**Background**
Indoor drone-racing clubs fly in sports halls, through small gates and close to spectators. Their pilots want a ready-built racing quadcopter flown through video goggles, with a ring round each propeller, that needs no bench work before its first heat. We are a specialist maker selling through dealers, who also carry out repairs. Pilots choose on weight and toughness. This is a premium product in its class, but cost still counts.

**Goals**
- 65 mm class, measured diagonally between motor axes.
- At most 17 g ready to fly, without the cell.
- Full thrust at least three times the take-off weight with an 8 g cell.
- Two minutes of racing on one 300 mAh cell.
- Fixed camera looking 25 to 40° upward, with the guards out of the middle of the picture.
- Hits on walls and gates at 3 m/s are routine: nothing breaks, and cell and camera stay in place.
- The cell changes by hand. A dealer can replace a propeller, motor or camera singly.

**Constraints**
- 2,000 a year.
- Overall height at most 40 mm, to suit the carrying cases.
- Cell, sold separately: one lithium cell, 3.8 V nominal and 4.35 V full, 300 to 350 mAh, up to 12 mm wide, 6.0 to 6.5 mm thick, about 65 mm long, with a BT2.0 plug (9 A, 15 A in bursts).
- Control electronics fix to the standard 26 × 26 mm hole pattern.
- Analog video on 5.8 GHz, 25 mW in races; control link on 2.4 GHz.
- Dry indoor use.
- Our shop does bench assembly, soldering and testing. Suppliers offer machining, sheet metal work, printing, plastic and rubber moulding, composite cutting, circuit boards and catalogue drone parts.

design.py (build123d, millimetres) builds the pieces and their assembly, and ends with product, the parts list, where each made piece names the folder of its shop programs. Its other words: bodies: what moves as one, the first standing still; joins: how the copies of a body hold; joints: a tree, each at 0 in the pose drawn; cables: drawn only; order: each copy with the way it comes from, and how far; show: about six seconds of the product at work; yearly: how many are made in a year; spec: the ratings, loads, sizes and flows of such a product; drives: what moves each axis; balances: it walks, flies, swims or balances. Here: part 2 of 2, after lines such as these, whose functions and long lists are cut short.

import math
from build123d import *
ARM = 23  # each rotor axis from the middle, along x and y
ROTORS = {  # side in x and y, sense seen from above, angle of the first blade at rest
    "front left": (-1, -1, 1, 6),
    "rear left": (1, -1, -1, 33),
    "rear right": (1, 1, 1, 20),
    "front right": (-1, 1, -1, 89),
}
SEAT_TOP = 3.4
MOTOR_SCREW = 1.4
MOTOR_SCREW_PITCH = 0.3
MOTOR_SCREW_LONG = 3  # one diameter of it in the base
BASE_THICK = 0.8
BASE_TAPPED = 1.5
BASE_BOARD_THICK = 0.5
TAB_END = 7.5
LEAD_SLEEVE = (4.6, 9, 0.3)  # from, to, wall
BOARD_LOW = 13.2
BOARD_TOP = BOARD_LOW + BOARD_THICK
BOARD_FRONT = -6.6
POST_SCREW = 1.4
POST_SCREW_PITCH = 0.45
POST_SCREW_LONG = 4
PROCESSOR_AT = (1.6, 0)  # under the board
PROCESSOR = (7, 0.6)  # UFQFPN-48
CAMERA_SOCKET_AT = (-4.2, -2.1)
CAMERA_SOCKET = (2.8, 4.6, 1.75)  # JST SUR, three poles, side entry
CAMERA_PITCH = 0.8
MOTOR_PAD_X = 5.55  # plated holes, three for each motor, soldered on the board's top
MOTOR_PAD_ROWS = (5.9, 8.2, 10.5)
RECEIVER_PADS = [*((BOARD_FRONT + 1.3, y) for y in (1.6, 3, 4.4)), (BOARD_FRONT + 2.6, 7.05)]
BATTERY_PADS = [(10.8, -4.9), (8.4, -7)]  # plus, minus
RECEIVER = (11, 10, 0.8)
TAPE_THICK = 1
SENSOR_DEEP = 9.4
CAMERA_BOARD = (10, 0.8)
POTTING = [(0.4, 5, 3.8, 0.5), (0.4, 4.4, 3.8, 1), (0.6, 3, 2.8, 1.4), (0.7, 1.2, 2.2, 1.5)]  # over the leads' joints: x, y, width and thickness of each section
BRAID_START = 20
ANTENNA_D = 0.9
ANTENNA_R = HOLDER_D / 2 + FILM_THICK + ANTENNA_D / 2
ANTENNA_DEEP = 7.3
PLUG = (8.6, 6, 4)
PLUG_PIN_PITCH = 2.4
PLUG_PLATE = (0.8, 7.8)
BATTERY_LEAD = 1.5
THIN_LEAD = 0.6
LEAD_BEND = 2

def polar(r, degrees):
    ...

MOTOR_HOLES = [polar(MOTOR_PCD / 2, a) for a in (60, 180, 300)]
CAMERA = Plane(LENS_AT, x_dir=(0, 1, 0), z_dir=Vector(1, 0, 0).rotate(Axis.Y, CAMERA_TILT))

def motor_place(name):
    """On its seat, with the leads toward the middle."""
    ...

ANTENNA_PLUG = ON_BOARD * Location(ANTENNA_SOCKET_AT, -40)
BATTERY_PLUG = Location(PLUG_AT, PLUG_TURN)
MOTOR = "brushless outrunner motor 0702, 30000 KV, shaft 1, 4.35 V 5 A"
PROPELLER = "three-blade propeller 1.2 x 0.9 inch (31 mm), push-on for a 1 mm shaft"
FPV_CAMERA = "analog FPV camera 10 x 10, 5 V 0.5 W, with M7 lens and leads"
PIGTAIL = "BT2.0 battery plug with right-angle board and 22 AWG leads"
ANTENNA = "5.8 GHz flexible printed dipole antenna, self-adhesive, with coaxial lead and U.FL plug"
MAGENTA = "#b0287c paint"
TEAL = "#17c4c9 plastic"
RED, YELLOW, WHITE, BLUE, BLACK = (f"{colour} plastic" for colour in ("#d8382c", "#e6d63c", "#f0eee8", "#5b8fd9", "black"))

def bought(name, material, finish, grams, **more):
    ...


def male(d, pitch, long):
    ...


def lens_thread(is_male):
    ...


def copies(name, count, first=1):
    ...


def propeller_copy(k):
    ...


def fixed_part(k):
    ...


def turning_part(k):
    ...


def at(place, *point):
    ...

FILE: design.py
def lead(d, finish, points, leaves, arrives):
    """A lead on the frame, through points, with its direction at both ends."""
    points = [Vector(p) for p in points]
    ways = [Vector(leaves), *((b - a).normalized() + (c - b).normalized() for a, b, c in zip(points, points[1:], points[2:])), Vector(arrives)]
    return {"d": d, "finish": finish, "through": [["frame", list(p), list(w.normalized())] for p, w in zip(points, ways)]}


def motor_pads(name):
    """From the middle outward."""
    sx, sy = ROTORS[name][:2]
    return [(sx * MOTOR_PAD_X, sy * y) for y in MOTOR_PAD_ROWS]


def motor_leads(name):
    sx, sy = ROTORS[name][:2]
    place, level = motor_place(name), BASE_THICK + BASE_BOARD_THICK / 2
    inward = at(place, 1, 0, 0) - place.position
    for k, (x, y) in zip((-1, 0, 1), motor_pads(name)):
        across = -k * sx * sy * (THIN_LEAD + 0.15)
        way = [(10.2 - 0.5 * k, 13.6 + 0.7 * k, 5.9), (6.9 - 0.6 * k, 10.8 + 1.3 * k, 9.4)] if sx > 0 else [(8.8 - 0.6 * k, 16 + 0.6 * k, 6.2), (6.4 - 0.5 * k, 11.2 + 1.3 * k, 9.4)]
        points = [at(place, TAB_END, across, level), at(place, LEAD_SLEEVE[1] + 0.6, across, level), *((sx * u, sy * v, z) for u, v, z in way), (x, y, BOARD_LOW)]
        yield lead(THIN_LEAD, BLACK, points, inward, (-0.1 * sx, -0.2 * sy, 1))


def camera_leads():
    """Supply, video and ground hang in a loop over the board and enter the plug from the front."""
    x, y = CAMERA_SOCKET_AT
    loops = {
        RED: [(4.1, -0.7, 24), (7.3, -3.4, 18.7), (5.8, -7.6, 16.3), (0.3, -7.8, 16.3), (-4.8, -4.7, 18.4), (-9.1, -2.5, 17.2)],
        BLACK: [(4, 0.1, 24.6), (7.5, -3.7, 19.8), (5.7, -8.3, 17.2), (0.4, -8.4, 16.7), (-4.9, -5.4, 18.3), (-9.2, -3.2, 17.1)],
        YELLOW: [(4.3, 0.9, 24.6), (8.3, -3.6, 19.2), (6.4, -8.7, 16.6), (0.4, -9.1, 16.4), (-4.4, -6.5, 18.4), (-9.1, -4.2, 17.2)],
    }
    for k, (colour, loop) in enumerate(loops.items(), -1):
        start = at(CAMERA.location, POTTING[-1][0] + k * (THIN_LEAD + 0.05), POTTING[-1][1], SENSOR_DEEP + CAMERA_BOARD[1] + 0.9)
        end = (x - CAMERA_SOCKET[0] / 2 - 0.8, y - k * CAMERA_PITCH, BOARD_TOP + CAMERA_SOCKET[2] / 2)
        yield lead(THIN_LEAD, colour, [start, *loop, end], (0.4, 0, -0.9), (1, 0, 0))


def receiver_leads():
    """From the top of the board round its front edge."""
    edge, level = PROCESSOR_AT[0] - RECEIVER[0] / 2, BOARD_LOW - PROCESSOR[1] - TAPE_THICK - RECEIVER[2] / 2
    for (x, y), colour in zip(RECEIVER_PADS, (YELLOW, WHITE, BLACK, RED)):
        bend = [(BOARD_FRONT + 0.5 + dx, y - 0.5 * k, BOARD_LOW - 0.7 + dz) for k, (dx, dz) in enumerate(polar(LEAD_BEND, a) for a in (125, 180, 235))]
        yield lead(THIN_LEAD, colour, [(x, y, BOARD_TOP + THIN_LEAD / 2), *bend, (edge, y - 2.6, level)], (-1, 0, 0.2), (1, -0.4, 0.4))


def battery_leads():
    """Down outside the left rail, under a strut, over the plug, through its plate, which takes their pull, and down to the pins."""
    ways = [[(11.6, -7.7, 9.9), (14.4, -8.9, 6.4), (18.2, -8, 5), (23.8, -4.8, 6.5)], [(9.2, -9.6, 9.8), (12.5, -11.3, 5.4), (18.8, -9.8, 3.1), (24.4, -6.7, 4.8)]]
    for side, pad, way, finish in zip((1, -1), BATTERY_PADS, ways, (WHITE, BLUE)):
        y, high = side * PLUG_PIN_PITCH / 2, PLUG_PLATE[1] - 2
        over = [at(BATTERY_PLUG, x, y + shift, z) for x, shift, z in ((-8.6, -2.2, high), (-3, -0.2, high + 0.1), (0.2, 0, high), (1.6, 0, high - 0.7), (1.7, 0, PLUG[2] / 2 + 0.6))]
        yield lead(BATTERY_LEAD, finish, [(*pad, BOARD_LOW), *way, *over], (0.1, -0.6, -0.8), (0, 0, -1))


def antenna_lead():
    start, tip = at(ANTENNA_PLUG, 3, 0, 1.35), at(CAMERA.location, *polar(ANTENNA_R, BRAID_START), ANTENNA_DEEP)
    points = [start, (6.2, 8, 15.7), (7, 3.5, 16.7), (3.8, 1.3, 18.3), (-0.6, 3.9, 20.8), (-3.3, 6.7, 24.8), tip]
    return lead(ANTENNA_D, BLACK, points, start - at(ANTENNA_PLUG, 0, 0, 1.35), (0.4, -0.4, 0.8))


def spin(*turns):
    """Turns of each rotor from rest, each in its own sense."""
    return {name: 360 * count * sense for (name, (_, _, sense, _)), count in zip(ROTORS.items(), turns)}


ABOVE, BELOW = [0, 0, 1], [0, 0, -1]
CAMERA_UNIT = ["Camera lens barrel-1", "Camera lens-1", "Camera lens holder-1", "Camera board-1", "Camera potting-1"]
ANTENNA_UNIT = ["Antenna film-1", *copies("Antenna arm", 2), "Antenna braid-1", "Antenna insulation-1", "Antenna tip-1"]
PLUG_UNIT = ["Battery plug-1", "Battery plug plate-1", *copies("Battery plug pin", 2)]

product = {
    "name": "65 mm ducted FPV racing quadcopter",
    "yearly": 2000,
    "pieces": {
        "Frame": {"folder": "frame", "material": "PP", "finish": "black plastic"},
        "Camera mount": {"folder": "camera_mount", "material": "TPU", "finish": "white plastic"},
        "Control board": {"folder": "control_board", "material": "FR4", "finish": "black plastic"},
        "Grommet": {"folder": "grommet", "material": "silicone", "finish": "black rubber"},
        "Propeller CCW": bought(f"{PROPELLER}, anticlockwise", "PC", TEAL, 0.17),
        "Propeller CW": bought(f"{PROPELLER}, clockwise", "PC", TEAL, 0.17),
        "Motor base": bought(MOTOR, "aluminium 7075-T6", MAGENTA, 0.12, threads=[
            {"male": False, "d": MOTOR_SCREW, "pitch": MOTOR_SCREW_PITCH, "from": [x, y, 0], "to": [x, y, BASE_TAPPED]} for x, y in MOTOR_HOLES]),
        "Motor board": bought(MOTOR, "FR4", "#cfc6b4 plastic", 0.03),
        "Motor lead sleeve": bought(MOTOR, "polyolefin", "black rubber", 0.09),  # its grams take in the three leads
        "Motor stator": bought(MOTOR, "electrical steel", "dark grey paint", 0.27),
        "Motor winding": bought(MOTOR, "copper", "copper", 0.2),
        "Motor bush": bought(MOTOR, "sintered bronze", "bronze", 0.016),
        "Motor bell cap": bought(MOTOR, "aluminium 7075-T6", MAGENTA, 0.09),
        "Motor rotor ring": bought(MOTOR, "mild steel", "blackened steel", 0.24),
        "Motor magnet": bought(MOTOR, "neodymium", "nickel", 0.012),
        "Motor shaft": bought(MOTOR, "stainless steel 420, hardened", "stainless steel", 0.08),
        "Motor washer": bought(MOTOR, "brass", "brass", 0.003),
        "Motor collar": bought(MOTOR, "steel", "stainless steel", 0.008),
        "Motor screw": bought("pan head screw M1.4 x 3, cross recess, thread lock", "steel", "blackened steel", 0.05, threads=male(MOTOR_SCREW, MOTOR_SCREW_PITCH, MOTOR_SCREW_LONG)),
        "Post screw": bought("flanged pan head screw for plastics 1.4 x 4", "steel", "nickel", 0.08, threads=male(POST_SCREW, -POST_SCREW_PITCH, POST_SCREW_LONG)),
        "Side screw": bought("wafer head screw for plastics 1.4 x 4, glass-filled polyamide", "PA6-GF30", "white plastic", 0.02, threads=male(POST_SCREW, -POST_SCREW_PITCH, POST_SCREW_LONG)),
        "Processor": bought("microcontroller STM32G473CEU6, 170 MHz", "epoxy", "black plastic", 0.1),
        "Receiver tape": bought("double-sided foam tape 7 x 7 x 1", "foam", "dark grey rubber", 0.02),
        "Receiver": bought("2.4 GHz control link receiver 11 x 10, 5 V 0.2 W, with ceramic antenna", "FR4", "#1d3a2a plastic", 0.46),
        "Camera socket": bought("JST SUR socket SM03B-SURS-TF", "PA6", "#efe6d2 plastic", 0.04),
        "Camera plug": bought("JST SUR plug 03SUR-32S", "PA6", "white plastic", 0.02),
        "Set-up socket": bought("JST SH socket BM04B-SRSS-TB", "PA6", "#efe6d2 plastic", 0.08),
        "Antenna socket": bought("U.FL receptacle", "brass", "gold", 0.02),
        "Antenna plug": bought(ANTENNA, "brass", "silver", 0.06),
        "Antenna film": bought(ANTENNA, "polyimide", "black plastic", 0.045, flexible=True),
        "Antenna arm": bought(ANTENNA, "copper", "copper", 0.02),
        "Antenna braid": bought(ANTENNA, "tinned copper", "silver", 0.03),
        "Antenna insulation": bought(ANTENNA, "PTFE", "grey plastic", 0.001),
        "Antenna tip": bought(ANTENNA, "tinned copper", "silver", 0.012),
        "Camera lens barrel": bought(FPV_CAMERA, "PC", "black plastic", 0.4, threads=lens_thread(True)),
        "Camera lens": bought(FPV_CAMERA, "glass", "clear", 0.05),
        "Camera lens holder": bought(FPV_CAMERA, "PC", "black plastic", 0.3, threads=lens_thread(False)),
        "Camera board": bought(FPV_CAMERA, "FR4", "#3a352c plastic", 0.4),
        "Camera potting": bought(FPV_CAMERA, "epoxy", "black plastic", 0.015),
        "Battery plug": bought(PIGTAIL, "PA6", "white plastic", 0.14),
        "Battery plug plate": bought(PIGTAIL, "FR4", "white plastic", 0.07),
        "Battery plug pin": bought(PIGTAIL, "brass", "silver", 0.08),
    },
    "bodies": {"frame": ["Frame-1"], **{f"{name} rotor": [*turning_part(k), propeller_copy(k)] for k, name in enumerate(ROTORS)}},
    "joins": [
        *([propeller_copy(k), f"Motor shaft-{k + 1}", "press"] for k in range(4)),
        *([part, "Control board-1", "solder"] for part in ("Processor-1", "Camera socket-1", "Set-up socket-1", "Antenna socket-1")),
        *(["Receiver tape-1", part, "glue"] for part in ("Processor-1", "Receiver-1")),  # the tape's own adhesive, which peels off
        ["Camera plug-1", "Camera socket-1", "press"],  # a friction lock that is plugged by hand
        ["Antenna plug-1", "Antenna socket-1", "press"],  # its sprung shell snaps into a groove of the socket
        *([pin, part, join] for pin in copies("Battery plug pin", 2) for part, join in (("Battery plug-1", "press"), ("Battery plug plate-1", "solder"))),
        ["Camera lens-1", "Camera lens barrel-1", "glue"],
        *(["Camera board-1", part, "glue"] for part in ("Camera lens holder-1", "Camera potting-1")),
        ["Camera lens barrel-1", "Camera mount-1", "press"],  # the soft collar stretches over it by hand
        ["Antenna film-1", "Camera lens holder-1", "glue"],  # the film's own adhesive, which peels off
    ],
    "joints": [{"name": name, "type": "hinge", "on": "frame", "moves": f"{name} rotor", "at": [sx * ARM, sy * ARM, SEAT_TOP], "axis": ABOVE}
               for name, (sx, sy, _, _) in ROTORS.items()],
    # 0.32 mN m per ampere: 3.2 A at full throttle, 5 A at most; 70,000 rpm with the propeller
    "drives": [{"joint": name, "by": [f"Motor stator-{k + 1}", f"Motor rotor ring-{k + 1}"], "rated": 0.001, "peak": 0.0016, "speed": 420000}
               for k, name in enumerate(ROTORS)],
    "balances": True,
    # Rail VBAT: one lithium cell (sold apart, not fitted), 3.3 to 4.35 V, by the BT2.0 plug (9 A, 15 A in bursts) and two 22 AWG leads to J1 and the shunt R1.
    #   It gives about 4 A in a hover and 14 A in a burst of full throttle. One motor may take 5 A as it speeds up; the processor holds the sum to 15 A.
    #   Four motors: each on its own controller (U11 to U14) and three complementary half bridges, 5 A, by three black leads to J11 to J14.
    #   No encoders and no brakes: each controller reads its motor's back-EMF and reports the speed on its DShot line.
    # Rail +5V: step-up converter U2, 0.8 A. Camera on J2 (red, black, yellow) 0.1 A, receiver on J3 (red, black, white, yellow) 0.04 A,
    #   U3 0.25 A, video amplifier U8 0.4 A at 400 mW and 0.15 A at the race setting of 25 mW.
    # Rail +3V3: regulator U3, 0.25 A. Processor U1, inertial sensor U4, log memory U5, text overlay U6, video transmitter U7; its antenna on J4.
    # Set-up: USB on the keyed socket J5, reached from below with the cell out, feeds +5V by D3; the boot button SW1 is on top, beside the left foot.
    # Protection: a keyed plug and the surge clamp D1; the processor limits the current by R1 and warns of a flat cell. Such racers carry no fuse.
    # Stop: the radio's disarm switch or loss of link shuts all four bridges; pulling the plug cuts the supply.
    # Heat: in flight the rotors' wash cools the board. Disarmed, U8 is off, which leaves 1.7 W; above 80 C on its own sensor the processor
    #   also puts U6 and U7 to sleep, which leaves 0.7 W.
    "cables": [*(cable for name in ROTORS for cable in motor_leads(name)), *camera_leads(), *receiver_leads(), *battery_leads(), antenna_lead()],
    "order": [
        {"put": ["Frame-1"]},
        *({"put": [*fixed_part(k), *turning_part(k)], "from": ABOVE, "travel": 25} for k in range(4)),
        {"put": copies("Motor screw", 12), "from": BELOW, "travel": 10},
        {"group": "board", "steps": [
            {"put": ["Control board-1"]},
            {"put": ["Processor-1", "Set-up socket-1"], "from": BELOW, "travel": 5},
            {"put": ["Camera socket-1", "Antenna socket-1"], "from": ABOVE, "travel": 5},
            {"put": ["Receiver tape-1"], "from": BELOW, "travel": 5},
            {"put": ["Receiver-1"], "from": BELOW, "travel": 5},
            {"put": copies("Grommet", 3), "from": ABOVE, "travel": 5}]},
        {"put": ["@board"], "from": ABOVE, "travel": 20},  # the twelve motor leads are threaded up through their holes as it is lowered, and soldered on its open top
        {"put": PLUG_UNIT, "from": [1, 0, 0], "travel": 15},  # already soldered to the board, it is threaded down beside the left rail
        {"put": ["Antenna plug-1"], "from": ABOVE, "travel": 5},
        {"put": ["Post screw-1"], "from": ABOVE, "travel": 10},
        {"group": "lens", "steps": [
            {"put": CAMERA_UNIT},
            {"put": ANTENNA_UNIT, "from": list(-CAMERA.z_dir), "travel": 12}]},
        {"group": "camera", "steps": [
            {"put": ["Camera mount-1"]},
            {"put": ["@lens"], "from": list(CAMERA.z_dir), "travel": 20}]},
        {"put": ["@camera"], "from": ABOVE, "travel": 20},
        {"put": ["Post screw-2", *copies("Side screw", 2)], "from": ABOVE, "travel": 10},
        {"put": ["Camera plug-1"], "path": [[-4, 0, 0], [0, -2, 0], [0, 0, 2], [0, -40, 0]]},
        {"put": [propeller_copy(k) for k in range(4)], "from": ABOVE, "travel": 12},  # each shaft stands on a punch, through its seat
    ],
    "show": [
        {"move": spin(1, 1, 1, 1), "seconds": 1},
        {"move": spin(5, 5, 5, 5), "seconds": 1.2, "steady": True},
        {"move": spin(7, 9, 9, 7), "seconds": 1, "steady": True},
        {"move": spin(11, 13, 11, 9), "seconds": 1, "steady": True},
        {"move": spin(15, 15, 15, 11), "seconds": 1, "steady": True},
        {"move": spin(16, 16, 16, 12), "seconds": 1},
    ],
    "spec": {"size": [None, 82.4, 35], "grams": 15.4, "volts": 3.8, "watts": 53, "rpm": 70000},  # without the cell; the length depends on how the plug lies
}
